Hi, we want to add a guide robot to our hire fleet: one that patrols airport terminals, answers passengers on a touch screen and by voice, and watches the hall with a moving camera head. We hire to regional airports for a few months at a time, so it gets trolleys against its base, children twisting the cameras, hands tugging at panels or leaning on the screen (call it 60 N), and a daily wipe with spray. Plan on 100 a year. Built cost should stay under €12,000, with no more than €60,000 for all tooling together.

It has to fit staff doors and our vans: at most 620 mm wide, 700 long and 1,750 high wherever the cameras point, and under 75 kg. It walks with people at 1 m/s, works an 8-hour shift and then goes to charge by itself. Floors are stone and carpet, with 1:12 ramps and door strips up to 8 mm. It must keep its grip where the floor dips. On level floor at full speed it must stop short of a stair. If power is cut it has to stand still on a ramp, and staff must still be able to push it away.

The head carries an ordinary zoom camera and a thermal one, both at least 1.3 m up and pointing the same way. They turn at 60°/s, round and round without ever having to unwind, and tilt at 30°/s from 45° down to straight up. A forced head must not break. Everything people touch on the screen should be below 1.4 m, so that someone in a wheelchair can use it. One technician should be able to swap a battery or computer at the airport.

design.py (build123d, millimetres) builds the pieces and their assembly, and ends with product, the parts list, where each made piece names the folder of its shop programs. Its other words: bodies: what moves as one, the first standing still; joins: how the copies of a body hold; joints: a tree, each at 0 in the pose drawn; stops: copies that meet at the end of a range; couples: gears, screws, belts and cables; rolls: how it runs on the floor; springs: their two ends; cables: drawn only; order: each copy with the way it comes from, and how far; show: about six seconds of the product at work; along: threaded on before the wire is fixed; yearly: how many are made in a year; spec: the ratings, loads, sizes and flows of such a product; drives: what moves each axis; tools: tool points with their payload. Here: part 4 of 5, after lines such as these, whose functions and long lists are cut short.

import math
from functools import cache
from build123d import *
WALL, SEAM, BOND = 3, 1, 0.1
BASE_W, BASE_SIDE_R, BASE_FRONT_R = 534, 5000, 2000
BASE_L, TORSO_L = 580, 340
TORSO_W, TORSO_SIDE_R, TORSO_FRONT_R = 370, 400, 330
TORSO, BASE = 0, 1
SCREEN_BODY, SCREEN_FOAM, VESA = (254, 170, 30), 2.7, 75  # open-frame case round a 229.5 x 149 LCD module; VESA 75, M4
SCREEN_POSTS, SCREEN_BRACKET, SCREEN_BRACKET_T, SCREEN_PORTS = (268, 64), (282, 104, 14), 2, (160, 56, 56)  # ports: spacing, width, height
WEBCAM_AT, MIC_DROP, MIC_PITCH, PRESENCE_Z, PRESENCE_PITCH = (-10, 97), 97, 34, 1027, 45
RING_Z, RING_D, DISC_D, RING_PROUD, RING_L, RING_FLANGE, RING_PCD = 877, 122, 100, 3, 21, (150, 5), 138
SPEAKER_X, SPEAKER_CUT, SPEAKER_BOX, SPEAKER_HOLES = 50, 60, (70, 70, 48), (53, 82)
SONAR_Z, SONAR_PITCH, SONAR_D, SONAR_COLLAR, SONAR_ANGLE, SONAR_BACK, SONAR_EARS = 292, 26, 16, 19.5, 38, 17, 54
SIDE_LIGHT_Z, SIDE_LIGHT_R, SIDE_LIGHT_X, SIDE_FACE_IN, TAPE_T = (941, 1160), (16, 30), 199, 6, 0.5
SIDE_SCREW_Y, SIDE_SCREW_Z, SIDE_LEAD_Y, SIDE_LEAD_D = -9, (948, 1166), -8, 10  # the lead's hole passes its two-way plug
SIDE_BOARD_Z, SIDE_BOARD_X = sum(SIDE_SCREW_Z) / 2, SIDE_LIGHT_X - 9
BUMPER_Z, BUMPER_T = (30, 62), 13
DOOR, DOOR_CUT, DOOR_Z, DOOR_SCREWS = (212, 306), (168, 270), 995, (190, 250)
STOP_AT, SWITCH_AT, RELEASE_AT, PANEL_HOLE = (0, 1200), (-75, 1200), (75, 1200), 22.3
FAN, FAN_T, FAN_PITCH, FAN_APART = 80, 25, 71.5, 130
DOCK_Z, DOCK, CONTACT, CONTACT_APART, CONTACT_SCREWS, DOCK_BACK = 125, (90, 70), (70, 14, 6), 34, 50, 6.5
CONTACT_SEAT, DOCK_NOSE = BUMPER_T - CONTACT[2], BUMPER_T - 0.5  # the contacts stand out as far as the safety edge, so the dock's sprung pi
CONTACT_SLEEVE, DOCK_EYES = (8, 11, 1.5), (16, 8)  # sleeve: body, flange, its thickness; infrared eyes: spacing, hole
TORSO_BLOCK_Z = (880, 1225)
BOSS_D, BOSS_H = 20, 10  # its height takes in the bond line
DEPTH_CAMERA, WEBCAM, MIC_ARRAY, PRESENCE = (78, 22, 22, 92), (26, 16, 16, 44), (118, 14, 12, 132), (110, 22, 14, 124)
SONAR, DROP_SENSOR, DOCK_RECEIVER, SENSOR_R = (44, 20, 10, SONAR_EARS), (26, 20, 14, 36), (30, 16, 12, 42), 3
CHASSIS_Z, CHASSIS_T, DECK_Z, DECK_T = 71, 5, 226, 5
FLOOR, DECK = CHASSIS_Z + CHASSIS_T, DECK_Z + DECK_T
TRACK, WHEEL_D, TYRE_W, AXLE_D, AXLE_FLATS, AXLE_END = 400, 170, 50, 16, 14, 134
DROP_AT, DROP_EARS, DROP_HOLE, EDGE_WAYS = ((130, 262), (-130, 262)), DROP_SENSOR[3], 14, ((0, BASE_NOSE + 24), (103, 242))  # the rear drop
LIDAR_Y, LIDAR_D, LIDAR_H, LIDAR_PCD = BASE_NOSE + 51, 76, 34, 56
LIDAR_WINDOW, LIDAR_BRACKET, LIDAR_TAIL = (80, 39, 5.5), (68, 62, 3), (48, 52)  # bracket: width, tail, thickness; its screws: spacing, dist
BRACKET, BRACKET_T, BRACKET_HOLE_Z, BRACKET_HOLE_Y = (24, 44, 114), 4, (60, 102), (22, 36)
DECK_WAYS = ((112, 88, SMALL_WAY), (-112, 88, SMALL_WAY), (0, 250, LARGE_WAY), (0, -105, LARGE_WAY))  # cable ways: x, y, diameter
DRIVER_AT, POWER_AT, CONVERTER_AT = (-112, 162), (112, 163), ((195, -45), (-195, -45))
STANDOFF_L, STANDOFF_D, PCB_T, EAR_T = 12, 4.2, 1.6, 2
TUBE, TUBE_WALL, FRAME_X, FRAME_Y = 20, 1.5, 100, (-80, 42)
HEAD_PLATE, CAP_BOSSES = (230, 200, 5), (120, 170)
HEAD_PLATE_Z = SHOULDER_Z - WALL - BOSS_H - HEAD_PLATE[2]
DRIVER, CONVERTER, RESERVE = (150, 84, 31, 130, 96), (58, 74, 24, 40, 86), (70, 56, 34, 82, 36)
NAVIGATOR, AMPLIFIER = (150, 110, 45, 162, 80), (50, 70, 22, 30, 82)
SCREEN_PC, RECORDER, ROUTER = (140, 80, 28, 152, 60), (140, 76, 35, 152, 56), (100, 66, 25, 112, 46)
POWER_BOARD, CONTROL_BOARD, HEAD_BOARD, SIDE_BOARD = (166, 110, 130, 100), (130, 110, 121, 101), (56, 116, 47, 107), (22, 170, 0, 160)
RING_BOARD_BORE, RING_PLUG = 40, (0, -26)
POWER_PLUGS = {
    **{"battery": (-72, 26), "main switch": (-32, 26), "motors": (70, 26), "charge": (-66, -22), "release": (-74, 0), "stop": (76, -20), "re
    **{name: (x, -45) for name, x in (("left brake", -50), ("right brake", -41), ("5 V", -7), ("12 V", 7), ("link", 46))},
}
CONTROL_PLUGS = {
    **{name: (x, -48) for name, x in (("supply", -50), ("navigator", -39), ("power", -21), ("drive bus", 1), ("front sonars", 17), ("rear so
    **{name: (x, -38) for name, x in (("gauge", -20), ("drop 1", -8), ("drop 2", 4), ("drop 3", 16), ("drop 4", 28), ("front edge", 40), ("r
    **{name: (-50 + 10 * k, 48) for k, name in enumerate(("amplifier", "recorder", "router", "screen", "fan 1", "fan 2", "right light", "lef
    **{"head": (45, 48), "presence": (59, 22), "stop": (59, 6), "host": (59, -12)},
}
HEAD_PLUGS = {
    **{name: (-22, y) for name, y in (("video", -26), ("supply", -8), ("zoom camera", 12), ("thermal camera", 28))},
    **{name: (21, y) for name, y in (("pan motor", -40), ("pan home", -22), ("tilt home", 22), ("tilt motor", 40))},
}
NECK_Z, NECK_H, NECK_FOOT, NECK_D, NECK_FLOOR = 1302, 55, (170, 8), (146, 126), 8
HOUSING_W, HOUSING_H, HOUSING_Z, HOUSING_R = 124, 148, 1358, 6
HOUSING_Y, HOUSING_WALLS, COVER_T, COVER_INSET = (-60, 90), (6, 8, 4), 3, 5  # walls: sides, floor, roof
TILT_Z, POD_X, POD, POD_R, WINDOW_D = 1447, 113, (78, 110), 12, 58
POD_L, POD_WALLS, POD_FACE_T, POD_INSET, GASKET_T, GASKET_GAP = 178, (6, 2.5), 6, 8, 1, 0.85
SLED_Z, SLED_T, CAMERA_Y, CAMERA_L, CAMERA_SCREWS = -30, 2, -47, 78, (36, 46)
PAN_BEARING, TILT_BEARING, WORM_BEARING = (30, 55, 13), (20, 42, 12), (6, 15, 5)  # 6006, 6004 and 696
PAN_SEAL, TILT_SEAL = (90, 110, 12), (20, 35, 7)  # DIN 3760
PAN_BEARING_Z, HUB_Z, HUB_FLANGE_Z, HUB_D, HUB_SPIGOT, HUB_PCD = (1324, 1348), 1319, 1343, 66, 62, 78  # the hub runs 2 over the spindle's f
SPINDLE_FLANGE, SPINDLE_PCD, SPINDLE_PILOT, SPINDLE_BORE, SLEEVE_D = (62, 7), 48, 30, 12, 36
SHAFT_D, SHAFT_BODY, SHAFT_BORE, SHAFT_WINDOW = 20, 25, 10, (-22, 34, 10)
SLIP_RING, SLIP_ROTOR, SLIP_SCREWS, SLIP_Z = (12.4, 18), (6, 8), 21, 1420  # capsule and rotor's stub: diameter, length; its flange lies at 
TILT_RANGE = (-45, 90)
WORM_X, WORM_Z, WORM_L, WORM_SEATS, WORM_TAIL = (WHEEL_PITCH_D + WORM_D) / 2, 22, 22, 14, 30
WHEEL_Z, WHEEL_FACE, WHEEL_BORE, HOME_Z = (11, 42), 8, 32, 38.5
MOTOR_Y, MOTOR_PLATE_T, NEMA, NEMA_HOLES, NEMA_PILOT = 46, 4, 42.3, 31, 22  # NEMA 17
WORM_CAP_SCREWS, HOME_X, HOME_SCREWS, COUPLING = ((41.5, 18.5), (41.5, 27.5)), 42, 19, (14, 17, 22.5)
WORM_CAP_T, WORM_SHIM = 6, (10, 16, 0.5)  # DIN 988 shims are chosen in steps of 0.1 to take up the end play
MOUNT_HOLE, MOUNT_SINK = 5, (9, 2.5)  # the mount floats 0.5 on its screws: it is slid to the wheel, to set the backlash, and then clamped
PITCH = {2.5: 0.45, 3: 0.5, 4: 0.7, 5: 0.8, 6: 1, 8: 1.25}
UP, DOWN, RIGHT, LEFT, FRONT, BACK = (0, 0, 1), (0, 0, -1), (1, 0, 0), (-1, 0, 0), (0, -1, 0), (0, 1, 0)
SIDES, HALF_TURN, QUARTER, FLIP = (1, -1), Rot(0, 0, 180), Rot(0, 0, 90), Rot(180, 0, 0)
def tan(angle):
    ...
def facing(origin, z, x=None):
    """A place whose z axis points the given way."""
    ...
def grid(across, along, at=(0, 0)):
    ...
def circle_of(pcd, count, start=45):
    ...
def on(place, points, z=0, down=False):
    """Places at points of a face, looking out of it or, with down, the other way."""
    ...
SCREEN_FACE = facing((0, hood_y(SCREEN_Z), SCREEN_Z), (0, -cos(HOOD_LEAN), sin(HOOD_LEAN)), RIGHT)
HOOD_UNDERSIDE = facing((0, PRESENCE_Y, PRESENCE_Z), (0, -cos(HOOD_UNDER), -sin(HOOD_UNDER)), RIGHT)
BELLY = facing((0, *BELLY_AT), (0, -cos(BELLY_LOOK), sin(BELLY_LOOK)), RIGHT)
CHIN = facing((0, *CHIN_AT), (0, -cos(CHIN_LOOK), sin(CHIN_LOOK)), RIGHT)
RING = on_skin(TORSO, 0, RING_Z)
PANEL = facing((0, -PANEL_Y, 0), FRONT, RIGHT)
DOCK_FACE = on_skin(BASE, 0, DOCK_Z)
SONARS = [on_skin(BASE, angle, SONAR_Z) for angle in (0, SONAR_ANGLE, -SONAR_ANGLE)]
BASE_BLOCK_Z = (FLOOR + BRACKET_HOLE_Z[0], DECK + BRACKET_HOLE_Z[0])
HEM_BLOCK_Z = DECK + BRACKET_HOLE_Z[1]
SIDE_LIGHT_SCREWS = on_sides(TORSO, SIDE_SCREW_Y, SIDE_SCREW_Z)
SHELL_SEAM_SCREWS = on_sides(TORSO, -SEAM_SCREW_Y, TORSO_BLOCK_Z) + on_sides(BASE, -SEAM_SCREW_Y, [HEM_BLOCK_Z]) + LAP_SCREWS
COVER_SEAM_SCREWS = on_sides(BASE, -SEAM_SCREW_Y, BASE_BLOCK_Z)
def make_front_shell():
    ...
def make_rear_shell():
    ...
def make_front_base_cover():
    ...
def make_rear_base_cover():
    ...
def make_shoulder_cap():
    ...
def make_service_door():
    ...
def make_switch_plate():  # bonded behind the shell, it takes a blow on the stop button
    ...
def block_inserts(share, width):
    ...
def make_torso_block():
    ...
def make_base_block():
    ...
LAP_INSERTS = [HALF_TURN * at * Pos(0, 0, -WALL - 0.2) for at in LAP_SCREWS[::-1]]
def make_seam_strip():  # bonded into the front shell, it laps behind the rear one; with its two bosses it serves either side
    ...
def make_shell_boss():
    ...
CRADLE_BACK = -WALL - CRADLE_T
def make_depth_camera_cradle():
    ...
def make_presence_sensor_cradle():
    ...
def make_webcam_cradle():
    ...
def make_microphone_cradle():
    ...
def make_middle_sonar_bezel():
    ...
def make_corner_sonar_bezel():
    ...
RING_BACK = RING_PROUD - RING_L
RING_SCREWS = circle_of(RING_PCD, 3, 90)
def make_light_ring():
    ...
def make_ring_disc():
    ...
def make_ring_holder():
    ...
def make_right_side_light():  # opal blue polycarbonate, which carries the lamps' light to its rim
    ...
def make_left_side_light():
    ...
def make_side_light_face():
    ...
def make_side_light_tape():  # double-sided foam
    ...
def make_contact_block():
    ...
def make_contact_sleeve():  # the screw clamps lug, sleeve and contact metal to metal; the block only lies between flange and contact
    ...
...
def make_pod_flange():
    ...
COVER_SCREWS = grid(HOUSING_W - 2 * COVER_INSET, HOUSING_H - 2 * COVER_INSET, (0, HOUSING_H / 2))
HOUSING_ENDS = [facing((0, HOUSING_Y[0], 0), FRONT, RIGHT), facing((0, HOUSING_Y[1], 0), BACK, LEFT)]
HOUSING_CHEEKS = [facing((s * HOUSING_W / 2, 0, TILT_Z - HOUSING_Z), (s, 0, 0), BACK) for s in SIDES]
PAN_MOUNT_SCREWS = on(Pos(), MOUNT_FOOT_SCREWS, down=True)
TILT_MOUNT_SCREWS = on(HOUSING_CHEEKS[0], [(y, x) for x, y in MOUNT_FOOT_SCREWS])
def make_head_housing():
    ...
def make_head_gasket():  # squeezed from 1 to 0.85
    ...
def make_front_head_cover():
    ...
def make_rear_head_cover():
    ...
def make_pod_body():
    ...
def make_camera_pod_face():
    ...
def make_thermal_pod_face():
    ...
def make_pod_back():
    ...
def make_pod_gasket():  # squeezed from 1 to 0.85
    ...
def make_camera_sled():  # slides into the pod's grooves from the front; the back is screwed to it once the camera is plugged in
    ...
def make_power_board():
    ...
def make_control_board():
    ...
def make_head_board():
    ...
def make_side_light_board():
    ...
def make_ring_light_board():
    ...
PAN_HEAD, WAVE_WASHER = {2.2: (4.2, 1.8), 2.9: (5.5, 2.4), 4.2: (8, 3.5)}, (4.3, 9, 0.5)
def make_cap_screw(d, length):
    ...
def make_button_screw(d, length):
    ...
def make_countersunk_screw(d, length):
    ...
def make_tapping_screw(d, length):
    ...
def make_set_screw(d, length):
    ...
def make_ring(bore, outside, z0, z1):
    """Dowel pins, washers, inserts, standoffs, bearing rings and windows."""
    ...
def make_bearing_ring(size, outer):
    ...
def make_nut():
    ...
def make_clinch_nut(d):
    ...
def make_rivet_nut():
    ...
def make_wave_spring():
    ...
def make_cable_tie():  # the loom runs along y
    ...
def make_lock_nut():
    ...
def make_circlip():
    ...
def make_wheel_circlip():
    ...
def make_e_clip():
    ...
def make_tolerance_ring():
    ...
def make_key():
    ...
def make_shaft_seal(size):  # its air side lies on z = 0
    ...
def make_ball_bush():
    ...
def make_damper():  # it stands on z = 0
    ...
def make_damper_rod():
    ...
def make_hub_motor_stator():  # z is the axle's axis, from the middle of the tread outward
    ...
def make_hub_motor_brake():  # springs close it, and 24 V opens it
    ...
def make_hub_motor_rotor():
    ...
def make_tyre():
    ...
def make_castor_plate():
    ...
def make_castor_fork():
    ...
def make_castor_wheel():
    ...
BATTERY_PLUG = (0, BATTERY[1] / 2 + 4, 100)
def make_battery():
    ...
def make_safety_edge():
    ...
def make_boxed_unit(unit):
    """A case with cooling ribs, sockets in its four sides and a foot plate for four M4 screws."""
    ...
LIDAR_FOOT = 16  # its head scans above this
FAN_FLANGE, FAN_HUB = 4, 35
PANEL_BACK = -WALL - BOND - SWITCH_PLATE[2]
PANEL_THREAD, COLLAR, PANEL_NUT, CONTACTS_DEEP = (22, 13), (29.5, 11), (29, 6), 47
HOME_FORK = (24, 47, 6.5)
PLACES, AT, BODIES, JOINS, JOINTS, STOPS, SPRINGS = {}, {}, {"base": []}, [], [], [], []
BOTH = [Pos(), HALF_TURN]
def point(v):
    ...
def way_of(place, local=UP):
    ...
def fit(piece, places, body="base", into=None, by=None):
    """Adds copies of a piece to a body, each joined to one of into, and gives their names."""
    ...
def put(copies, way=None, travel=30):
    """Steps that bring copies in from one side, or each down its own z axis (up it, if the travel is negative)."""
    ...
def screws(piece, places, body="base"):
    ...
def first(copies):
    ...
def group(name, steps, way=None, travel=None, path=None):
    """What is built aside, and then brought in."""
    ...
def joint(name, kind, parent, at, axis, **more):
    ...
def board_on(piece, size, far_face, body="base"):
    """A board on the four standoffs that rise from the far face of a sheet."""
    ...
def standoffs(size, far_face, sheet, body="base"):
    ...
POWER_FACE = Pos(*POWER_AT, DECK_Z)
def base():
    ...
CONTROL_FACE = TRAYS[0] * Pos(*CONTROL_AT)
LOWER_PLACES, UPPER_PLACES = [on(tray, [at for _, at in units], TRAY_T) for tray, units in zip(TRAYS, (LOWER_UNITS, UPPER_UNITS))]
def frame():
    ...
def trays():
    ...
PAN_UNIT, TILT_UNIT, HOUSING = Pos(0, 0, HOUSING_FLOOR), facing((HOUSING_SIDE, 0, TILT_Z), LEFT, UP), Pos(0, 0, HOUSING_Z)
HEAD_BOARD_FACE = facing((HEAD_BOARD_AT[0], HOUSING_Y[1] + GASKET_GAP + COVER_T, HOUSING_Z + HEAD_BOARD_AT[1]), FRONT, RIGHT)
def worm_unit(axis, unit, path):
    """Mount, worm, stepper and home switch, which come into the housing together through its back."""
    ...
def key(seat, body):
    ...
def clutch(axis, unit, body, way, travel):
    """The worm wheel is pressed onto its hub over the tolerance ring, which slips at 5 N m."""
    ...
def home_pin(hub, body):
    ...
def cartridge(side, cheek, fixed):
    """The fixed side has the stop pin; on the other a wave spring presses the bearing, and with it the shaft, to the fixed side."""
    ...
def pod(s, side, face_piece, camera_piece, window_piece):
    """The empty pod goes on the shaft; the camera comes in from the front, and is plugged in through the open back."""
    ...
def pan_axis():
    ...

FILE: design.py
def slip_ring():
    """The capsule turns with the head; its rotor stands still with the spindle, down whose bore its leads are threaded first."""
    at = Pos(0, 0, SLIP_Z)
    bush = fit("Slip ring bush", [at * Pos(0, 0, 1 - SLIP_RING[1] - SLIP_ROTOR[1])], "base", ["Pan spindle-1"], "press")
    unit = fit("Slip ring capsule", [at], "head") + fit("Slip ring rotor", [at], "base", bush, "press")
    steps = first(fit("Slip ring bracket", [PAN_UNIT], "head")) + put(unit, UP) + screws("Patch lock screw M3x6", on(at, grid(0, SLIP_SCREWS), EAR_T), "head") + put(bush, DOWN, 10)
    return group("slip ring", steps, path=[(0, 0, 30), (0, -90, 0)]) + screws("Button screw M4x10", [HOUSING * p * Pos(0, 0, -MOUNT_SINK[1]) for p in SLIP_FOOT_SCREWS], "head")


def head():  # the worms hold both axes without power; it pans endlessly, and the tilt's stop pin meets just past the range
    joint("pan", "hinge", "base", (0, 0, HOUSING_Z), UP, moves="head")
    joint("tilt", "hinge", "head", (0, 0, TILT_Z), LEFT, moves="pods", range=list(TILT_RANGE))
    steps = first(fit("Head housing", [HOUSING], "head")) + group("pan axis", pan_axis(), DOWN, 65)
    steps += screws("Cap screw M5x22", on(Pos(), circle_of(HUB_PCD, 4), HUB_FLANGE_Z, True), "head") + home_pin("Clutch hub-1", "base") + slip_ring()
    shaft = facing((0, 0, TILT_Z), RIGHT, BACK)
    aside = first(fit("Tilt shaft", [shaft], "pods")) + key(shaft * SHAFT_KEYS[0], "pods") + clutch("tilt", TILT_UNIT, "pods", RIGHT, 75)
    aside += put(fit("Cable bush", [shaft * SHAFT_PORT], "pods", ["Tilt shaft-1"], "glue"), travel=10)
    steps += cartridge("left", HOUSING_CHEEKS[1], False) + group("tilt shaft", aside, RIGHT, 155) + cartridge("right", HOUSING_CHEEKS[0], True) + home_pin("Clutch hub-2", "pods")
    steps += worm_unit("pan", PAN_UNIT, [(4.5, 0, 0), (0, 140, 0)]) + screws("Button screw M4x12", [HOUSING * at * Pos(0, 0, -MOUNT_SINK[1]) for at in PAN_MOUNT_SCREWS], "head")
    steps += worm_unit("tilt", TILT_UNIT, [(0, 0, 2), (-2.5, 0, 2.2), (0, 140, 0)]) + screws("Button screw M4x10", [HOUSING * at * Pos(0, 0, -MOUNT_SINK[1]) for at in TILT_MOUNT_SCREWS], "head")
    neck_at = Pos(0, 0, NECK_Z)
    neck = fit("Neck", [neck_at])
    aside = first(neck) + put(fit("Pan seal", [neck_at * Pos(0, 0, PAN_SEAL_Z + PAN_SEAL[2]) * FLIP], "base", neck, "press"), UP, 20)
    steps += group("neck", aside, DOWN, 60) + screws("Cap screw M5x16", on(neck_at, circle_of(SPINDLE_PCD, 4), down=True))
    steps += key(shaft * SHAFT_KEYS[1], "pods") + key(shaft * SHAFT_KEYS[2], "pods")
    steps += pod(1, "right", "Camera pod face", "Zoom camera", "Camera window") + pod(-1, "left", "Thermal pod face", "Thermal camera", "Thermal window")
    steps += put(fit("Head gasket", [HOUSING * end for end in HOUSING_ENDS], "head"), travel=10)
    front, rear = [HOUSING * end * Pos(0, 0, GASKET_GAP) for end in HOUSING_ENDS]
    cover = fit("Rear head cover", [rear], "head")
    steps += group("rear head cover", first(cover) + standoffs(HEAD_BOARD, HEAD_BOARD_FACE, cover, "head") + board_on("Head board", HEAD_BOARD, HEAD_BOARD_FACE, "head"), BACK, 30)
    steps += put(fit("Front head cover", [front], "head"), FRONT) + screws("Countersunk screw M3x10", [p for end in (front, rear) for p in on(end, COVER_SCREWS, COVER_T)], "head")
    return steps


def inserts_in(hosts, places, travel):  # brass inserts are melted in with a hot tip: press
    return put(fit("Threaded insert", places, "base", hosts, "press"), travel=travel)


def bosses(places, shell):
    """Bosses that are bonded behind a wall; each place lies on a boss's free end and looks away from the wall."""
    copies = fit("Shell boss", [at * FLIP for at in places], "base", shell, "glue")
    return put(copies, travel=-15), copies


def shoulder():
    cap, ends = fit("Shoulder cap", [Pos()]), on(Pos(), grid(*CAP_BOSSES), PLINTH_Z, True)
    glued, copies = bosses(ends, cap)
    steps = group("shoulder cap", first(cap) + glued + inserts_in(copies, ends, 10), UP, 30)
    steps += screws("Cap screw M4x12", on(Pos(), grid(*CAP_BOSSES), HEAD_PLATE_Z, True)) + put(fit("Plinth", [Pos(0, 0, PLINTH_Z)]), UP)
    return steps + group("head", head(), UP, 30) + screws("Cap screw M6x50", on(Pos(), NECK_SCREWS, HEAD_PLATE_Z, True))


def seam_blocks(piece, share, width, heights, shell):
    """The steps that bond the blocks in, and the places of the screws that draw them to the frame."""
    steps, heads = [], []
    for turn, inward in ((Pos(), LEFT), (Rot(0, 180, 0), RIGHT)):
        for z in heights:
            at = Pos(0, 0, z) * turn
            block, inserts = fit(piece, [at], "base", shell, "glue"), [at * p for p in block_inserts(share, width)]
            steps += group(f"{piece.lower()} {len(PLACES[piece])}", first(block) + inserts_in(block, inserts, 10), inward, 40)
            heads.append(inserts[0] * Pos(0, 0, BRACKET_T))
    return steps, heads


def behind(piece, holder, size, face, shell):
    """A sensor in its cradle behind the skin."""
    steps = put(fit(holder, [face * Pos(0, 0, CRADLE_BACK)], "base", shell, "glue"), travel=-10) + put(fit(piece, [face]), travel=-15)
    return steps + screws("Tapping screw 2.9x9.5", on(face, grid(size[3], 0), CRADLE_BACK - EAR_T, True))


def sonars(turn, cover):
    places = [turn * at for at in SONARS]
    steps = put(fit("Middle sonar bezel", places[:1], "base", cover, "glue") + fit("Corner sonar bezel", places[1:], "base", cover, "glue"), travel=-15)
    steps += put(fit("Ultrasonic sensor", places), travel=-20) + screws("Tapping screw 2.9x9.5", [p for at in places for p in on(at, grid(SONAR_EARS, 0), -SONAR_BACK - EAR_T, True)])
    return steps + put(fit("Safety edge", [turn], "base", cover, "glue"), way_of(turn, FRONT), BASE_L / 2 + 10)


SIDE_BOARDS = [facing((s * (SIDE_BOARD_X - PCB_T), 0, SIDE_BOARD_Z), (s, 0, 0), BACK) for s in SIDES]
RING_BOARD = RING * Pos(0, 0, RING_BACK - RING_FLANGE[1] - PCB_T)


def screen(shell):
    """The monitor is screwed to its bracket, and the two go in from behind the shell."""
    back, steps = SCREEN_FACE * Pos(0, 0, SCREEN_BACK) * FLIP, []
    for k, at in enumerate(on(SCREEN_FACE, grid(SCREEN_POSTS[0], 0), -WALL, True), 1):
        mount = fit("Screen mount", [at * Plane.YZ.location], "base", shell, "glue")
        steps += group(f"screen mount {k}", first(mount) + inserts_in(mount, [AT[mount[0]] * p for p in SCREEN_INSERTS], 10), way_of(at), 30)
    steps += put(fit("Screen gasket", on(SCREEN_FACE, [(0, 0)], -WALL, True), "base", shell, "glue"), travel=35)
    unit = first(fit("Touch screen", [SCREEN_FACE]) + fit("Screen panel", [SCREEN_FACE])) + put(fit("Screen bracket", [back]), travel=10)
    unit += screws("Cap screw M4x8", on(back, grid(VESA, VESA), SCREEN_BRACKET_T))
    return steps + group("monitor", unit, way_of(back), 40) + screws("Button screw M4x10", on(back, grid(*SCREEN_POSTS), SCREEN_BRACKET_T))


def front_skin():
    cover = fit("Front base cover", [Pos()])
    blocks, heads = seam_blocks("Base block", BASE, BASE_W, BASE_BLOCK_Z, cover)
    steps = group("front base cover", first(cover) + behind("Depth camera", "Depth camera cradle", DEPTH_CAMERA, CHIN, cover) + sonars(Pos(), cover) + blocks, FRONT, BASE_L / 2 + 40)
    steps += screws("Cap screw M4x10", heads)
    shell = fit("Front shell", [Pos()])
    aside = first(shell) + behind("Depth camera", "Depth camera cradle", DEPTH_CAMERA, BELLY, shell)
    aside += behind("Presence sensor", "Presence sensor cradle", PRESENCE, HOOD_UNDERSIDE, shell)
    aside += behind("Webcam", "Webcam cradle", WEBCAM, SCREEN_FACE * Pos(*WEBCAM_AT), shell)
    aside += behind("Microphone array", "Microphone cradle", MIC_ARRAY, SCREEN_FACE * Pos(0, -MIC_DROP), shell)
    aside += screen(shell)
    ring = fit("Light ring", [RING])
    aside += put(fit("Ring holder", [RING], "base", shell, "glue"), BACK) + put(ring, BACK) + put(fit("Ring light board", [RING_BOARD]), BACK)
    aside += screws("Tapping screw 2.9x13", on(RING_BOARD, RING_SCREWS, down=True)) + put(fit("Ring disc", [RING * Pos(0, 0, RING_PROUD - WALL)], "base", ring, "glue"), FRONT, 10)
    for k, (side, turn) in enumerate(zip(("Right", "Left"), BOTH)):
        light, out = fit(f"{side} side light", [Pos()]), way_of(turn, RIGHT)
        lit = first(light) + put(fit("Side light board", SIDE_BOARDS[k : k + 1]), travel=-20) + screws("Tapping screw 2.2x6.5", on(SIDE_BOARDS[k], grid(*SIDE_BOARD[2:]), down=True))
        crown = turn * Plane.YZ.offset(SIDE_LIGHT_X).location
        tape = fit("Side light tape", [crown], "base", light, "glue")
        lit += put(tape, out, 10) + put(fit("Side light face", [crown * Pos(0, 0, TAPE_T)], "base", tape, "glue"), out, 10)
        aside += group(f"{side.lower()} side light", lit, out, 30)
    aside += screws("Tapping screw 2.9x9.5", [at * Pos(0, 0, -WALL) * FLIP for at in SIDE_LIGHT_SCREWS])
    for k, turn in enumerate(BOTH, 1):
        strip = fit("Seam strip", [turn], "base", shell, "glue")
        aside += group(f"seam strip {k}", first(strip) + inserts_in(strip, LAP_INSERTS[k - 1 : k], 10), way_of(turn, LEFT), 40)
    (hem, low), (torso, high) = seam_blocks("Base block", BASE, BASE_W, [HEM_BLOCK_Z], shell), seam_blocks("Torso block", TORSO, TORSO_W, TORSO_BLOCK_Z, shell)
    return steps + group("front shell", aside + hem + torso, FRONT, BASE_L / 2 + 60) + screws("Cap screw M4x10", low + high)


DOCK_AT, BACK_PANEL = HALF_TURN * DOCK_FACE, HALF_TURN * PANEL
DOOR_AT = BACK_PANEL * Pos(0, DOOR_Z)
FANS = on(DOOR_AT, grid(0, FAN_APART), down=True)


def rear_skin():
    cover = fit("Rear base cover", [HALF_TURN])
    dock = first(fit("Contact block", [DOCK_AT], "base", cover, "glue")) + put(fit("Charging contact", on(DOCK_AT, grid(0, CONTACT_APART), CONTACT_SEAT)), travel=10)
    dock += put(fit("Dock receiver", [DOCK_AT]), travel=-20) + screws("Tapping screw 2.9x9.5", on(DOCK_AT, grid(DOCK_RECEIVER[3], 0), -DOCK_BACK - EAR_T, True))
    dock += put(fit("Contact sleeve", on(DOCK_AT, grid(CONTACT_SCREWS, CONTACT_APART))), travel=-15)
    studs = on(DOCK_AT, grid(CONTACT_SCREWS, CONTACT_APART), -DOCK_BACK - CONTACT_SLEEVE[2], True)
    dock += put(fit("Spring washer M4", studs), travel=5) + screws("Cap screw M4x20", [at * Pos(0, 0, WAVE_WASHER[2]) for at in studs])
    steps = group("rear base cover", first(cover) + group("charging contacts", dock, FRONT, 20) + sonars(HALF_TURN, cover), BACK, BASE_L / 2 + 10)
    steps += screws("Button screw M4x10", [HALF_TURN * at for at in COVER_SEAM_SCREWS])
    shell, corners = fit("Rear shell", [HALF_TURN]), grid(*DOOR_SCREWS)
    glued, copies = bosses(on(DOOR_AT, corners, -WALL - BOSS_H, True), shell)
    aside = first(shell) + glued + inserts_in(copies, on(DOOR_AT, corners, -WALL - BOND), -15)
    aside += put(fit("Switch plate", on(BACK_PANEL, [STOP_AT], PANEL_BACK), "base", shell, "glue"), travel=-15)
    for piece, at in (("Stop button", STOP_AT), ("Main switch", SWITCH_AT), ("Brake release button", RELEASE_AT)):
        at = on(BACK_PANEL, [at])
        front = fit(piece, at) + (fit("Stop button head", at) if piece == "Stop button" else [])
        aside += put(front, travel=20) + put(fit(f"{piece} nut", at), travel=-15) + put(fit(f"{piece} contacts", at), travel=-15)
    steps += group("rear shell", aside, BACK, BASE_L / 2 + 10) + screws("Button screw M4x10", [HALF_TURN * at for at in SHELL_SEAM_SCREWS])
    aside = first(fit("Service door", [DOOR_AT])) + put(fit("Fan", FANS), travel=10)
    aside += screws("Button screw M4x16", [p for fan in FANS for p in on(fan, grid(FAN_PITCH, FAN_PITCH), -WALL, True)])
    for x, y in grid(FAN_PITCH, FAN_PITCH):
        aside.append({"put": fit("Nylon insert nut M4", [fan * Pos(x, y, FAN_FLANGE) for fan in FANS]), "path": [[0, -10, 0], point(way_of(FANS[0], (x / 2, y / 8, 0)))]})
    return steps + group("service door", aside, BACK, 40) + screws("Button screw M4x12", on(DOOR_AT, corners, WALL))


ORDER = base() + frame() + shoulder() + trays() + front_skin() + rear_skin()

# ---------------------------------------------------------------- Cables

BEND = 3.5  # bend radius, in diameters


def cable(d, colour, *corners, bodies=("base",)):
    """A cable along straight runs with round corners. bodies: those of its first corners; the last of them holds for the rest."""
    p = [Vector(c) for c in corners]
    ways = [(b - a).normalized() for a, b in zip(p, p[1:])]
    of = [*bodies, *[bodies[-1]] * len(p)]
    through = [(of[0], p[0], ways[0])]
    for k, (u, v) in enumerate(zip(ways, ways[1:]), 1):
        reach = BEND * d * tan(u.get_angle(v) / 2)
        through += [(of[k], p[k] - u * reach, u), (of[k], p[k] + v * reach, v)]
    through.append((of[len(p) - 1], p[-1], ways[-1]))
    return {"d": d, "finish": f"{colour} rubber", "through": [[body, point(at), point(way)] for body, at, way in through]}


def twin(*corners):
    """A red and a black core side by side."""
    return [cable(1.4, colour, *[Vector(c) + Vector(s, s, s) / 2 for c in corners]) for s, colour in zip(SIDES, ("red", "black"))]


def lead(place, at, way, out):
    """A cable's end on a unit, and its first corner."""
    start = (place * Pos(at)).position
    return [start, start + way_of(place, way) * out]


def power_plug(name, out, shift=0):
    x, y = POWER_PLUGS[name]
    return lead(POWER_FACE, (x + shift, y, STANDOFF_L + PCB_T), UP, out)


def control_plug(name, out):
    return lead(CONTROL_FACE, (*CONTROL_PLUGS[name], STANDOFF_L + PCB_T), UP, out)


def head_plug(name, out):
    return lead(HEAD_BOARD_FACE, (*HEAD_PLUGS[name], STANDOFF_L + PCB_T), UP, out)


def socket(copy, unit, way, shift, out):
    """A socket in the side of a boxed unit that looks the given way."""
    side = way_of(AT[copy].inverse(), way)
    at = Vector(side.X * (unit[0] / 2 - 1.5) + abs(side.Y) * shift, side.Y * (unit[1] / 2 - 1.5) + abs(side.X) * shift, unit[2] / 2)
    return lead(AT[copy], at, side, out)


def back_of(copy, size, out, shift=0, front=-WALL - 0.5):
    return lead(AT[copy], (shift, 0, front - size[2]), DOWN, out)


def sonar(k, shift):
    return back_of(f"Ultrasonic sensor-{k}", SONAR, 20, shift, -SONAR_BACK)


def lane(s, k, z0, z1):
    """A run along a rear upright: power on the right, signals on the left."""
    return [(s * (FRAME_X + 19 + 6 * (k % 5)), FRAME_Y[1] + 16 + 8 * (k // 5), z) for z in (z0, z1)]


def to_side(s, k, end, z):
    """From a unit on a tray out to a lane, and along it."""
    return [*end, *lane(s, k, end[-1].Z, z)]


def side_socket(s, k, copy, unit, shift, z):
    end = socket(copy, unit, (s, 0, 0), shift, 22)
    return to_side(s, k, end, z)


def forward(s, k, run, y, *ends):
    """From the end of a lane past the frame, to a unit in the front shell."""
    x, _, z = run[-1]
    return [*run, (x, y, z), *ends]


def switch_terminal(copy, shift, out):
    return lead(AT[copy], (shift, 0, -CONTACTS_DEEP), DOWN, out)


def wheel_cables(s, side, shift):
    """The motor's cable and the brake's, each with a loop for the suspension."""
    (x, y, _), near, top = DECK_WAYS[s < 0], s * (AXLE_END - 24), DECK + 61
    loop = lambda dy, back, crest: [(s * (AXLE_END + 20), dy, WHEEL_D / 2), (near, dy, WHEEL_D / 2), (near, dy - back, crest)]
    driver, board, bodies = socket("Motor driver-1", DRIVER, FRONT, shift, 33), power_plug(f"{side} brake", 25), (*[f"{side} suspension"] * 2, "base")
    motor = cable(6, "black", *loop(-1.5, 30, 190), (x, y - 2, 140), (x, y - 2, top), (driver[1].X, y - 2, top), *driver[::-1], bodies=bodies)
    return [motor, cable(2.5, "white", *loop(3.2, 22, 160), (x, y + 4, 128), (x, y + 4, DECK + 8), (board[1].X, y + 4, DECK + 8), (board[1].X, y + 4, board[1].Z), *board[::-1], bodies=bodies)]


def front_way(x):
    """From before the battery's nose up through the deck, and back to the left lane."""
    _, y, _ = DECK_WAYS[3]
    return [(x, y, 170), (x, y, DECK + 40 + x), (-FRAME_X - 25, y, DECK + 40 + x)]


def rear_way(x, y):
    """From behind the battery up through the deck, and forward between driver and power board; x and y: in the grommet."""
    y += DECK_WAYS[2][1]
    return [(x, y, DECK_Z - 20), (x, y, DECK + 15), (x, y - 70, DECK + 50 + x)]


def edge_lead(s):
    z, (x, y) = sum(BUMPER_Z) / 2, EDGE_WAYS[s > 0]
    return [(0, s * BASE_L / 2, z), *[(0, y, z)] * (x != 0), (x, y, z), (x, y, FLOOR + (120 if x else 35))]


def neck_cables(s, low, high):
    """One up the pan spindle to the slip ring's rotor, and one on from its capsule, under the tilt shaft."""
    x, z, crest = 1.6 * s, low[-1][2], SLIP_Z + EAR_T + 3 * BEND + 0.5
    rotor = cable(3, "grey", *low, (low[-1][0], 0, z), (x, 0, z), (x, 0, SLIP_Z - SLIP_RING[1] - SLIP_ROTOR[1]))
    return [rotor, cable(3, "grey", (x, 0, SLIP_Z + EAR_T), (x, 0, crest), (x, high[-1].Y, crest), *high[::-1], bodies=("head",))]


def pod_cable(s, plug):
    """A loop behind the tilt shaft pays out what the shaft winds on."""
    x, z, rear, end = SHAFT_WINDOW[0] - 5 * s, TILT_Z + 1.6 * s, CAMERA_Y + CAMERA_L / 2, head_plug(plug, 18 + 2.5 * s)
    corners = [*end, (end[1].X, end[1].Y, TILT_Z + 44), (x, 28, TILT_Z + 44), (x, 28, z), (x, 0, z), (s * (POD_X - 17), 0, z), (s * (POD_X - 17), 30, z), (s * (POD_X + 8), 30, z), (s * (POD_X + 8), rear, z)]
    return cable(3, "black", *corners, bodies=(*["head"] * 5, "pods"))


def head_cables():
    runs = neck_cables(-1, to_side(-1, 3, control_plug("head", 30), 1150), head_plug("supply", 40))
    runs += neck_cables(1, side_socket(-1, 5, "Video recorder-1", RECORDER, 12, 1135), head_plug("video", 28))
    for axis, unit, way in (("pan", PAN_UNIT, (-1, 0, 0)), ("tilt", TILT_UNIT, UP)):
        end = head_plug(f"{axis} motor", 14)
        runs.append(cable(2.5, "red", *end, ((unit * Pos(WORM_X, 0, WORM_Z)).position.X - NEMA / 2, end[1].Y, end[1].Z), bodies=("head",)))
        runs.append(cable(2, "blue", *lead(unit, (HOME_X + 2, HOME_FORK[2] / 2, HOME_Z + 3.5), BACK, 25), *head_plug(f"{axis} home", 46)[::-1], bodies=("head",)))
    cell, rear = lead(AT["Photocell-1"], (0, 0, -5), DOWN, 20), CAMERA_Y + CAMERA_L / 2
    under = TILT_Z + SLED_Z - 13
    runs.append(cable(1.5, "blue", *cell, (POD_X, -45, under), (POD_X, 6, under), (POD_X, 6, TILT_Z - 15), (POD_X, rear, TILT_Z - 15), bodies=("pods",)))
    return runs + [pod_cable(1, "zoom camera"), pod_cable(-1, "thermal camera")]


def power_cables():
    pack = lead(AT["Battery-1"], BATTERY_PLUG, BACK, 28)
    driver, stop = socket("Motor driver-1", DRIVER, BACK, 0, 30), switch_terminal("Stop button contacts-1", -5, 27)
    runs = [
        cable(7, "red", *pack, (0, pack[1].Y, DECK + 20), (-10, 215, DECK + 79), *power_plug("battery", 70)[::-1]),
        cable(7, "red", *power_plug("main switch", 60), *lane(1, 6, 350, STOP_AT[1]), *switch_terminal("Main switch contacts-1", 5, 42)[::-1]),
        cable(4, "yellow", *power_plug("stop", 50), *lane(1, 15, 340, 1165), (stop[1].X, stop[1].Y, 1165), *stop[::-1]),
        cable(2.5, "red", *socket("Reserve battery-1", RESERVE, FRONT, 0, 12), *power_plug("reserve", 26)[::-1]),
        cable(3, "white", *power_plug("release", 45), *lane(1, 17, 345, 1235), (-RELEASE_AT[0], 82, 1235), *switch_terminal("Brake release button contacts-1", 5, 27)[::-1]),
        cable(7, "red", *power_plug("motors", 88), (driver[1].X, driver[1].Y, DECK + 96), *driver[::-1]),
        *wheel_cables(1, "right", 42),
        *wheel_cables(-1, "left", -48),
        cable(5, "red", *power_plug("12 V", 45), (CONVERTER_AT[0][0], 70, DECK + 54), *socket("Converter 12 V-1", CONVERTER, BACK, 0, 40)[::-1]),
        cable(5, "red", *power_plug("5 V", 68), (70, 102, DECK + 76), (CONVERTER_AT[1][0], 102, DECK + 76), *socket("Converter 5 V-1", CONVERTER, BACK, 0, 40)[::-1]),
        cable(5, "red", *socket("Converter 12 V-1", CONVERTER, LEFT, 0, 28), (139, -45, DECK + 60), *lane(1, 3, 400, 530), *control_plug("supply", 34)[::-1]),
        cable(4, "red", *side_socket(-1, 4, "Screen computer-1", SCREEN_PC, -20, 400), (-139, -30, DECK + 60), *socket("Converter 5 V-1", CONVERTER, RIGHT, 15, 28)[::-1]),
        cable(4, "red", *control_plug("navigator", 24), *socket("Navigation computer-1", NAVIGATOR, UP, -40, 18)[::-1]),
        cable(3, "red", *control_plug("amplifier", 20), *socket("Amplifier-1", AMPLIFIER, UP, 0, 20)[::-1]),
    ]
    for s, colour, z in ((1, "red", CONTACT_APART / 2), (-1, "black", -CONTACT_APART / 2)):
        screw = lead(DOCK_AT, (-s * CONTACT_SCREWS / 2, z, -DOCK_BACK - CONTACT_SLEEVE[2] - WAVE_WASHER[2] - 4), DOWN, 18)
        runs.append(cable(3, colour, *screw, *rear_way(10 + 2 * s, -8), *power_plug("charge", 40 + 3 * s, 2.5 * s)[::-1]))
    for k, (copy, unit, plug) in enumerate((("Video recorder-1", RECORDER, "recorder"), ("Router-1", ROUTER, "router"))):
        runs.append(cable(3, "red", *side_socket(1, k, copy, unit, -12, 700), *control_plug(plug, 32 + 4 * k)[::-1]))
    monitor = lead(SCREEN_FACE, (SCREEN_PORTS[0] / 2, 0, SCREEN_BACK), DOWN, 35)
    return runs + [cable(3, "red", *forward(1, 2, [*control_plug("screen", 40), *lane(1, 2, 700, 1150)], -100, *monitor[::-1]))]


def to_control(plug, out, k, z):
    """From a height in a left lane to a plug of the control board."""
    return to_side(-1, k, control_plug(plug, out), z)[::-1]


def signal_cables():
    stop, gauge = switch_terminal("Stop button contacts-1", 5, 27), lead(AT["Battery-1"] * Pos(-12, 0), BATTERY_PLUG, BACK, 13)
    ring = [*lead(RING_BOARD, (0, RING_PLUG[1] + 5, PCB_T + 2.5), BACK, 16), (RING_BOARD * Pos(0, RING_PLUG[1] + 21, -30)).position]
    runs = [
        cable(3, "yellow", *stop, (stop[1].X, stop[1].Y, 1165), *to_control("stop", 20, 17, 1165)),
        cable(4.5, "yellow", *power_plug("link", 60), *lane(1, 13, 350, 520), *control_plug("power", 44)[::-1]),
        cable(3.5, "grey", *socket("Motor driver-1", DRIVER, FRONT, -24, 18), *to_control("drive bus", 52, 13, 360)),
        cable(3, "grey", *gauge, (gauge[1].X, gauge[1].Y, DECK + 50), *to_control("gauge", 40, 16, 350)),
        cable(3, "grey", *control_plug("host", 60), (-70, 126, 530), *socket("Navigation computer-1", NAVIGATOR, UP, 45, 16)[::-1]),
        *twin(*forward(-1, 0, to_side(-1, 0, control_plug("ring light", 34), 830), -108, *ring[::-1])),
        cable(3, "grey", *forward(-1, 2, to_side(-1, 2, control_plug("presence", 27), 1060), -110, *back_of("Presence sensor-1", PRESENCE, 20)[::-1])),
    ]
    for s, side, at in zip(SIDES, ("right", "left"), SIDE_BOARDS):
        runs += twin(*control_plug(f"{side} light", 30), *lane(s, 9 if s > 0 else 11, 690, SIDE_BOARD_Z), *lead(at, (SIDE_LEAD_Y, 0, 0), DOWN, 35)[::-1])
    for k, fan in enumerate(FANS, 1):
        end = lead(fan, (-FAN / 2 + 0.2, 0, FAN_T / 2), LEFT, 31 - 4 * k)
        runs.append(cable(2.5, "red", *end, (end[1].X, 125, end[1].Z), (end[1].X, 125, 690), *control_plug(f"fan {k}", 48)[::-1]))
    runs.append(cable(3, "grey", *sonar(3, -10), (-160, -100, 320), *to_control("front sonars", 40, 7, 350)))
    runs.append(cable(3, "grey", *sonar(5, 10), *to_control("rear sonars", 34, 17, 350)))
    for a, b, s, y in ((3, 1, -1, -175), (1, 2, 1, -175), (4, 5, -1, 235), (6, 4, 1, 235)):
        runs.append(cable(3, "grey", *sonar(a, 10), (s * BASE_W / 4, y, SONAR_Z), *sonar(b, -10)[::-1]))
    drops = [back_of(f"Drop sensor-{k}", DROP_SENSOR, out, 0, 0) for k, out in enumerate((110, 110, 20, 20), 1)]
    ways = [rear_way(-7, 12), rear_way(-14, 2), [(110, -130, 330), (-125, -130, 330)], [(-131, -130, 325)]]
    for k, (end, way, place) in enumerate(zip(drops, ways, (15, 12, 10, 11)), 1):
        runs.append(cable(2.5, "grey", *end, *way, *to_control(f"drop {k}", 66 - 11 * k, place, 345)))
    runs.append(cable(2.5, "grey", *back_of("Dock receiver-1", DOCK_RECEIVER, 20, 0, -DOCK_BACK), *rear_way(0, 15), *to_control("dock", 24, 14, 345)))
    runs.append(cable(2.5, "black", *edge_lead(-1), *front_way(4), *to_control("front edge", 18, 8, 310)))
    return runs + [cable(2.5, "black", *edge_lead(1), *rear_way(-11, 8), *to_control("rear edge", 16, 18, 350))]

def data_cables():
    port, navigator = DECK + LIDAR_BRACKET[2] + LIDAR_FOOT / 2, lambda k, shift, z: side_socket(-1, k, "Navigation computer-1", NAVIGATOR, shift, z)
    lidar = [lead(Pos(x, LIDAR_Y, port), (0, LIDAR_D / 2 - 0.2, 0), BACK, 50) for x in (2.5, -2.5)]
    runs = [
        cable(3.5, "black", *navigator(6, -10, 300), (-135, -125, DECK + 30), *lidar[0][::-1]),
        cable(3, "red", *socket("Converter 5 V-1", CONVERTER, FRONT, 0, 35), *lidar[1][::-1]),
        cable(3, "black", *navigator(9, -25, 320), *front_way(0)[::-1], *back_of("Depth camera-1", DEPTH_CAMERA, 30)[::-1]),
        cable(3, "black", *forward(-1, 9, navigator(9, 10, 720), -105, *back_of("Depth camera-2", DEPTH_CAMERA, 25)[::-1])),
        cable(4, "blue", *navigator(19, 25, UPPER_PLACES[2].position.Z), *socket("Router-1", ROUTER, LEFT, 0, 30)[::-1]),
        cable(4, "blue", *socket("Video recorder-1", RECORDER, RIGHT, 12, 30), *socket("Router-1", ROUTER, RIGHT, 8, 50)[::-1]),
        cable(4, "blue", *socket("Screen computer-1", SCREEN_PC, LEFT, 20, 35), *socket("Router-1", ROUTER, LEFT, -12, 55)[::-1]),
        cable(3, "black", *side_socket(1, 5, "Screen computer-1", SCREEN_PC, -15, 600), *socket("Amplifier-1", AMPLIFIER, RIGHT, 12, 14)[::-1]),
        cable(5, "black", *forward(-1, 6, side_socket(-1, 6, "Screen computer-1", SCREEN_PC, 8, 1120), -100, *lead(SCREEN_FACE, (-SCREEN_PORTS[0] / 2, 0, SCREEN_BACK), DOWN, 35)[::-1])),
        cable(3, "black", *forward(-1, 7, side_socket(-1, 7, "Screen computer-1", SCREEN_PC, -2, 1248), -110, *back_of("Webcam-1", WEBCAM, 25)[::-1])),
        cable(3, "black", *forward(-1, 8, side_socket(-1, 8, "Screen computer-1", SCREEN_PC, -10, 1075), -110, *back_of("Microphone array-1", MIC_ARRAY, 25, -40)[::-1])),
    ]
    for k, s in enumerate(SIDES):
        end, way = socket("Amplifier-1", AMPLIFIER, RIGHT, -10 * k, 40 + 5 * k), [(10, DECK_WAYS[3][1] + 5 * s, z) for z in (400, DECK_Z - 30)]
        runs.append(cable(3, "white", *end, (end[1].X, -20, 530), (40, -20, 480), *way, *lead(AT[f"Speaker-{k + 1}"], (0, 0, -SPEAKER_BOX[2]), DOWN, 30)[::-1]))
    return runs


WHITE, BLACK, BLUE, BOARD = "#f2f1f3 plastic", "black plastic", "#1f5cff plastic", "green plastic"
WHITE_PAINT, GREY_PAINT, DARK_PAINT = "#eeedef paint", "light grey paint", "dark grey paint"
ALU, ALU_SHEET, ALU_CAST, EXTRUSION = "aluminium 6061-T6", "aluminium 5052-H32", "aluminium A356", "aluminium 6063-T6"
STEEL, GALVANISED = "mild steel S235", "galvanised steel DX51D"
HUB_MOTOR = "brushless hub motor 24 V 150 W, 5 N m, 170 mm solid tyre, Hall sensors, 1024-line encoder and spring-applied brake 5 N m"
CASTOR = "compact instrument castor 75 x 25, polyurethane, 100 high, offset 24, plate 60 x 60, 60 kg"
OIL_DAMPER = "oil damper 15 x 30 stroke, 150 N at 0.1 m/s as it extends, M5 stud and M4 rod end"
DISPLAY, PAN_BALL_BEARING = "open-frame touch screen monitor 10.1 inch, VESA 75, 12 V 6 W", "ball bearing 6006-2RS, 30 x 55 x 13"
STOP_BUTTON, MAIN_SWITCH = "latching mushroom emergency stop for a 22.3 hole, two NC contacts, 24 V 3 A", "rotary main switch 22 mm, 32 A, 48 V"
RELEASE_BUTTON = "flush momentary push button for a 22.3 hole, one NO contact, 24 V 3 A"
CAPSULE = "capsule slip ring 12.4 x 20 with flange, 12 ways of 2 A, gold contacts, two pairs for HD video"
STEPPER_MOTOR = "NEMA stepper motor 17, 42 x 40, D shaft 5 x 15, 0.42 N m"


def made(folder, material, finish):
    return {"folder": folder, "material": material, "finish": finish}


def bought(name, material, finish, grams, threads=(), **more):
    return {"bought": name, "material": material, "finish": finish, "grams": grams, **({"threads": threads} if threads else {}), **more}


def tapped(places, d, depth, pitch=None, male=False):
    return [{"male": male, "d": d, "pitch": pitch or PITCH[d], "from": point(at.position), "to": point((at * Pos(0, 0, -depth)).position)} for at in places]


PANEL_MALE, PANEL_FEMALE = tapped([Pos()], *PANEL_THREAD, 1.5, True), tapped([Pos(0, 0, PANEL_BACK)], PANEL_THREAD[0], PANEL_NUT[1], 1.5)

if __name__ == "__main__":
    assembly = Compound(children=[
        *[at * make_front_shell() for at in PLACES["Front shell"]],  # Front shell
        *[at * make_rear_shell() for at in PLACES["Rear shell"]],  # Rear shell
        *[at * make_front_base_cover() for at in PLACES["Front base cover"]],  # Front base cover
        *[at * make_rear_base_cover() for at in PLACES["Rear base cover"]],  # Rear base cover
        *[at * make_shoulder_cap() for at in PLACES["Shoulder cap"]],  # Shoulder cap
        *[at * make_service_door() for at in PLACES["Service door"]],  # Service door
        *[at * make_torso_block() for at in PLACES["Torso block"]],  # Torso block
        *[at * make_base_block() for at in PLACES["Base block"]],  # Base block
        *[at * make_seam_strip() for at in PLACES["Seam strip"]],  # Seam strip
        *[at * make_shell_boss() for at in PLACES["Shell boss"]],  # Shell boss
        *[at * make_depth_camera_cradle() for at in PLACES["Depth camera cradle"]],  # Depth camera cradle
        *[at * make_presence_sensor_cradle() for at in PLACES["Presence sensor cradle"]],  # Presence sensor cradle
        *[at * make_webcam_cradle() for at in PLACES["Webcam cradle"]],  # Webcam cradle
        *[at * make_microphone_cradle() for at in PLACES["Microphone cradle"]],  # Microphone cradle
        *[at * make_middle_sonar_bezel() for at in PLACES["Middle sonar bezel"]],  # Middle sonar bezel
        *[at * make_corner_sonar_bezel() for at in PLACES["Corner sonar bezel"]],  # Corner sonar bezel
        *[at * make_light_ring() for at in PLACES["Light ring"]],  # Light ring
        *[at * make_ring_disc() for at in PLACES["Ring disc"]],  # Ring disc
        *[at * make_ring_holder() for at in PLACES["Ring holder"]],  # Ring holder
        *[at * make_right_side_light() for at in PLACES["Right side light"]],  # Right side light
        *[at * make_left_side_light() for at in PLACES["Left side light"]],  # Left side light
        *[at * make_side_light_face() for at in PLACES["Side light face"]],  # Side light face
        *[at * make_side_light_tape() for at in PLACES["Side light tape"]],  # Side light tape
        *[at * make_contact_block() for at in PLACES["Contact block"]],  # Contact block
        *[at * make_charging_contact() for at in PLACES["Charging contact"]],  # Charging contact
        *[at * make_contact_sleeve() for at in PLACES["Contact sleeve"]],  # Contact sleeve
        *[at * make_screen_gasket() for at in PLACES["Screen gasket"]],  # Screen gasket
        *[at * make_switch_plate() for at in PLACES["Switch plate"]],  # Switch plate
        *[at * make_screen_bracket() for at in PLACES["Screen bracket"]],  # Screen bracket
        *[at * make_screen_mount() for at in PLACES["Screen mount"]],  # Screen mount
        *[at * make_chassis_plate() for at in PLACES["Chassis plate"]],  # Chassis plate
        *[at * make_bumper_band() for at in PLACES["Bumper band"]],  # Bumper band
        *[at * make_castor_bridge() for at in PLACES["Castor bridge"]],  # Castor bridge
        *[at * make_deck() for at in PLACES["Deck"]],  # Deck
        *[at * make_deck_spacer() for at in PLACES["Deck spacer"]],  # Deck spacer
        *[at * make_guide_post() for at in PLACES["Guide post"]],  # Guide post
        *[at * make_spring_guide() for at in PLACES["Spring guide"]],  # Spring guide
        *[at * make_stop_ring() for at in PLACES["Stop ring"]],  # Stop ring
        *[at * make_suspension_spring() for at in PLACES["Suspension spring"]],  # Suspension spring
        *[at * make_wheel_carrier() for at in PLACES["Wheel carrier"]],  # Wheel carrier
        *[at * make_axle_cap() for at in PLACES["Axle cap"]],  # Axle cap
        *[at * make_battery_rail() for at in PLACES["Battery rail"]],  # Battery rail
        *[at * make_cover_bracket() for at in PLACES["Cover bracket"]],  # Cover bracket
        *[at * make_lidar_bracket() for at in PLACES["Lidar bracket"]],  # Lidar bracket
        *[at * make_drop_sensor_bracket() for at in PLACES["Drop sensor bracket"]],  # Drop sensor bracket
        *[at * make_speaker_baffle() for at in PLACES["Speaker baffle"]],  # Speaker baffle
        *[at * make_front_upright() for at in PLACES["Front upright"]],  # Front upright
        *[at * make_rear_upright() for at in PLACES["Rear upright"]],  # Rear upright
        *[at * make_side_rung() for at in PLACES["Side rung"]],  # Side rung
        *[at * make_cross_rung() for at in PLACES["Cross rung"]],  # Cross rung
        *[at * make_foot_bar() for at in PLACES["Foot bar"]],  # Foot bar
        *[at * make_top_bar() for at in PLACES["Top bar"]],  # Top bar
        *[at * make_shell_tab() for at in PLACES["Shell tab"]],  # Shell tab
        *[at * make_lower_tray() for at in PLACES["Lower tray"]],  # Lower tray
        *[at * make_upper_tray() for at in PLACES["Upper tray"]],  # Upper tray
        *[at * make_head_plate() for at in PLACES["Head plate"]],  # Head plate
        *[at * make_plinth() for at in PLACES["Plinth"]],  # Plinth
        *[at * make_neck() for at in PLACES["Neck"]],  # Neck
        *[at * make_slip_ring_bracket() for at in PLACES["Slip ring bracket"]],  # Slip ring bracket
        *[at * make_slip_ring_bush() for at in PLACES["Slip ring bush"]],  # Slip ring bush
        *[at * make_pan_spindle() for at in PLACES["Pan spindle"]],  # Pan spindle
        *[at * make_pan_hub() for at in PLACES["Pan hub"]],  # Pan hub
        *[at * make_inner_spacer() for at in PLACES["Inner spacer"]],  # Inner spacer
        *[at * make_outer_spacer() for at in PLACES["Outer spacer"]],  # Outer spacer
        *[at * make_wheel_sleeve() for at in PLACES["Wheel sleeve"]],  # Wheel sleeve
        *[at * make_clutch_hub() for at in PLACES["Clutch hub"]],  # Clutch hub
        *[at * make_worm_wheel() for at in PLACES["Worm wheel"]],  # Worm wheel
        *[at * make_worm() for at in PLACES["Worm"]],  # Worm
        *[at * make_worm_mount() for at in PLACES["Worm mount"]],  # Worm mount
        *[at * make_worm_cap() for at in PLACES["Worm cap"]],  # Worm cap
        *[at * make_tilt_shaft() for at in PLACES["Tilt shaft"]],  # Tilt shaft
        *[at * make_bearing_cartridge() for at in PLACES["Bearing cartridge"]],  # Bearing cartridge
        *[at * make_pod_flange() for at in PLACES["Pod flange"]],  # Pod flange
        *[at * make_head_housing() for at in PLACES["Head housing"]],  # Head housing
        *[at * make_head_gasket() for at in PLACES["Head gasket"]],  # Head gasket
        *[at * make_front_head_cover() for at in PLACES["Front head cover"]],  # Front head cover
        *[at * make_rear_head_cover() for at in PLACES["Rear head cover"]],  # Rear head cover
        *[at * make_pod_body() for at in PLACES["Pod body"]],  # Pod body
        *[at * make_camera_pod_face() for at in PLACES["Camera pod face"]],  # Camera pod face
        *[at * make_thermal_pod_face() for at in PLACES["Thermal pod face"]],  # Thermal pod face
        *[at * make_pod_back() for at in PLACES["Pod back"]],  # Pod back
        *[at * make_pod_gasket() for at in PLACES["Pod gasket"]],  # Pod gasket
        *[at * make_camera_sled() for at in PLACES["Camera sled"]],  # Camera sled
        *[at * make_cable_bush() for at in PLACES["Cable bush"]],  # Cable bush
        *[at * make_power_board() for at in PLACES["Power board"]],  # Power board
        *[at * make_control_board() for at in PLACES["Control board"]],  # Control board
        *[at * make_head_board() for at in PLACES["Head board"]],  # Head board
        *[at * make_side_light_board() for at in PLACES["Side light board"]],  # Side light board
        *[at * make_ring_light_board() for at in PLACES["Ring light board"]],  # Ring light board
        *[at * make_cap_screw(3, 6) for at in PLACES["Patch lock screw M3x6"]],  # Patch lock screw M3x6
        *[at * make_cap_screw(3, 8) for at in PLACES["Cap screw M3x8"]],  # Cap screw M3x8
        *[at * make_cap_screw(3, 12) for at in PLACES["Cap screw M3x12"]],  # Cap screw M3x12
        *[at * make_cap_screw(4, 6) for at in PLACES["Patch lock screw M4x6"]],  # Patch lock screw M4x6
        *[at * make_cap_screw(4, 8) for at in PLACES["Cap screw M4x8"]],  # Cap screw M4x8
        *[at * make_cap_screw(4, 10) for at in PLACES["Cap screw M4x10"]],  # Cap screw M4x10
        *[at * make_cap_screw(4, 12) for at in PLACES["Cap screw M4x12"]],  # Cap screw M4x12
        *[at * make_cap_screw(4, 20) for at in PLACES["Cap screw M4x20"]],  # Cap screw M4x20
        *[at * make_cap_screw(5, 16) for at in PLACES["Cap screw M5x16"]],  # Cap screw M5x16
        *[at * make_cap_screw(5, 22) for at in PLACES["Cap screw M5x22"]],  # Cap screw M5x22
        *[at * make_cap_screw(6, 12) for at in PLACES["Cap screw M6x12"]],  # Cap screw M6x12
        *[at * make_cap_screw(6, 16) for at in PLACES["Cap screw M6x16"]],  # Cap screw M6x16
        *[at * make_cap_screw(6, 25) for at in PLACES["Cap screw M6x25"]],  # Cap screw M6x25
        *[at * make_cap_screw(6, 50) for at in PLACES["Cap screw M6x50"]],  # Cap screw M6x50
        *[at * make_cap_screw(8, 20) for at in PLACES["Cap screw M8x20"]],  # Cap screw M8x20
        *[at * make_button_screw(4, 10) for at in PLACES["Button screw M4x10"]],  # Button screw M4x10
        *[at * make_button_screw(4, 12) for at in PLACES["Button screw M4x12"]],  # Button screw M4x12
        *[at * make_button_screw(4, 16) for at in PLACES["Button screw M4x16"]],  # Button screw M4x16
        *[at * make_button_screw(6, 10) for at in PLACES["Button screw M6x10"]],  # Button screw M6x10
        *[at * make_countersunk_screw(3, 8) for at in PLACES["Countersunk screw M3x8"]],  # Countersunk screw M3x8
        *[at * make_countersunk_screw(3, 10) for at in PLACES["Countersunk screw M3x10"]],  # Countersunk screw M3x10
        *[at * make_countersunk_screw(3, 12) for at in PLACES["Countersunk screw M3x12"]],  # Countersunk screw M3x12
        *[at * make_countersunk_screw(4, 12) for at in PLACES["Countersunk screw M4x12"]],  # Countersunk screw M4x12
        *[at * make_tapping_screw(2.2, 6.5) for at in PLACES["Tapping screw 2.2x6.5"]],  # Tapping screw 2.2x6.5
        *[at * make_tapping_screw(2.9, 9.5) for at in PLACES["Tapping screw 2.9x9.5"]],  # Tapping screw 2.9x9.5
        *[at * make_tapping_screw(2.9, 13) for at in PLACES["Tapping screw 2.9x13"]],  # Tapping screw 2.9x13
        *[at * make_tapping_screw(4.2, 9.5) for at in PLACES["Tapping screw 4.2x9.5"]],  # Tapping screw 4.2x9.5
        *[at * make_set_screw(3, 4) for at in PLACES["Set screw M3x4"]],  # Set screw M3x4
        *[at * make_set_screw(4, 10) for at in PLACES["Set screw M4x10"]],  # Set screw M4x10
        *[at * make_ring(0, 3, 0, 12) for at in PLACES["Dowel pin 3x12"]],  # Dowel pin 3x12
        *[at * make_ring(0, 3, 0, 20) for at in PLACES["Dowel pin 3x20"]],  # Dowel pin 3x20
        *[at * make_ring(*WAVE_WASHER[:2], 0, WAVE_WASHER[2]) for at in PLACES["Spring washer M4"]],  # Spring washer M4
        *[at * make_nut() for at in PLACES["Nylon insert nut M4"]],  # Nylon insert nut M4
        *[at * make_clinch_nut(3) for at in PLACES["Clinch nut M3"]],  # Clinch nut M3
        *[at * make_clinch_nut(4) for at in PLACES["Clinch nut M4"]],  # Clinch nut M4
        *[at * make_clinch_nut(6) for at in PLACES["Clinch nut M6"]],  # Clinch nut M6
        *[at * make_ring(3, STANDOFF_D, 0, STANDOFF_L) for at in PLACES["Clinch standoff"]],  # Clinch standoff
        *[at * make_ring(4, 5, -8, 0) for at in PLACES["Threaded insert"]],  # Threaded insert
        *[at * make_bearing_ring(WORM_BEARING, False) for at in PLACES["Bearing 696 inner ring"]],  # Bearing 696 inner ring
        *[at * make_bearing_ring(WORM_BEARING, True) for at in PLACES["Bearing 696 outer ring"]],  # Bearing 696 outer ring
        *[at * make_bearing_ring(TILT_BEARING, False) for at in PLACES["Bearing 6004 inner ring"]],  # Bearing 6004 inner ring
        *[at * make_bearing_ring(TILT_BEARING, True) for at in PLACES["Bearing 6004 outer ring"]],  # Bearing 6004 outer ring
        *[at * make_bearing_ring(PAN_BEARING, False) for at in PLACES["Bearing 6006 inner ring"]],  # Bearing 6006 inner ring
        *[at * make_bearing_ring(PAN_BEARING, True) for at in PLACES["Bearing 6006 outer ring"]],  # Bearing 6006 outer ring
        *[at * make_rivet_nut() for at in PLACES["Rivet nut"]],  # Rivet nut
        *[at * make_cable_tie() for at in PLACES["Cable tie"]],  # Cable tie
        *[at * make_ring(0, 3, 0, 10) for at in PLACES["Stop pin 3x10"]],  # Stop pin 3x10
        *[at * make_ring(*WORM_SHIM[:2], 0, WORM_SHIM[2]) for at in PLACES["Worm shim"]],  # Worm shim
        *[at * make_wave_spring() for at in PLACES["Wave spring"]],  # Wave spring
        *[at * make_lock_nut() for at in PLACES["Lock nut"]],  # Lock nut
        *[at * make_circlip() for at in PLACES["Circlip"]],  # Circlip
        *[at * make_wheel_circlip() for at in PLACES["Wheel circlip"]],  # Wheel circlip
        *[at * make_e_clip() for at in PLACES["E-clip"]],  # E-clip
        *[at * make_tolerance_ring() for at in PLACES["Tolerance ring"]],  # Tolerance ring
        *[at * make_key() for at in PLACES["Key"]],  # Key
        *[at * make_shaft_seal(PAN_SEAL) for at in PLACES["Pan seal"]],  # Pan seal
        *[at * make_shaft_seal(TILT_SEAL) for at in PLACES["Tilt seal"]],  # Tilt seal
        *[at * make_ball_bush() for at in PLACES["Linear ball bush"]],  # Linear ball bush
        *[at * make_damper() for at in PLACES["Damper"]],  # Damper
        *[at * make_damper_rod() for at in PLACES["Damper rod"]],  # Damper rod
        *[at * make_hub_motor_stator() for at in PLACES["Hub motor stator"]],  # Hub motor stator
        *[at * make_hub_motor_brake() for at in PLACES["Hub motor brake"]],  # Hub motor brake
        *[at * make_hub_motor_rotor() for at in PLACES["Hub motor rotor"]],  # Hub motor rotor
        *[at * make_tyre() for at in PLACES["Tyre"]],  # Tyre
        *[at * make_castor_plate() for at in PLACES["Castor plate"]],  # Castor plate
        *[at * make_castor_fork() for at in PLACES["Castor fork"]],  # Castor fork
        *[at * make_castor_wheel() for at in PLACES["Castor wheel"]],  # Castor wheel
        *[at * make_battery() for at in PLACES["Battery"]],  # Battery
        *[at * make_safety_edge() for at in PLACES["Safety edge"]],  # Safety edge
        *[at * make_boxed_unit(DRIVER) for at in PLACES["Motor driver"]],  # Motor driver
        *[at * make_boxed_unit(CONVERTER) for at in PLACES["Converter 12 V"]],  # Converter 12 V
        *[at * make_boxed_unit(CONVERTER) for at in PLACES["Converter 5 V"]],  # Converter 5 V
        *[at * make_boxed_unit(RESERVE) for at in PLACES["Reserve battery"]],  # Reserve battery
        *[at * make_boxed_unit(NAVIGATOR) for at in PLACES["Navigation computer"]],  # Navigation computer
        *[at * make_boxed_unit(AMPLIFIER) for at in PLACES["Amplifier"]],  # Amplifier
        *[at * make_boxed_unit(SCREEN_PC) for at in PLACES["Screen computer"]],  # Screen computer
        *[at * make_boxed_unit(RECORDER) for at in PLACES["Video recorder"]],  # Video recorder
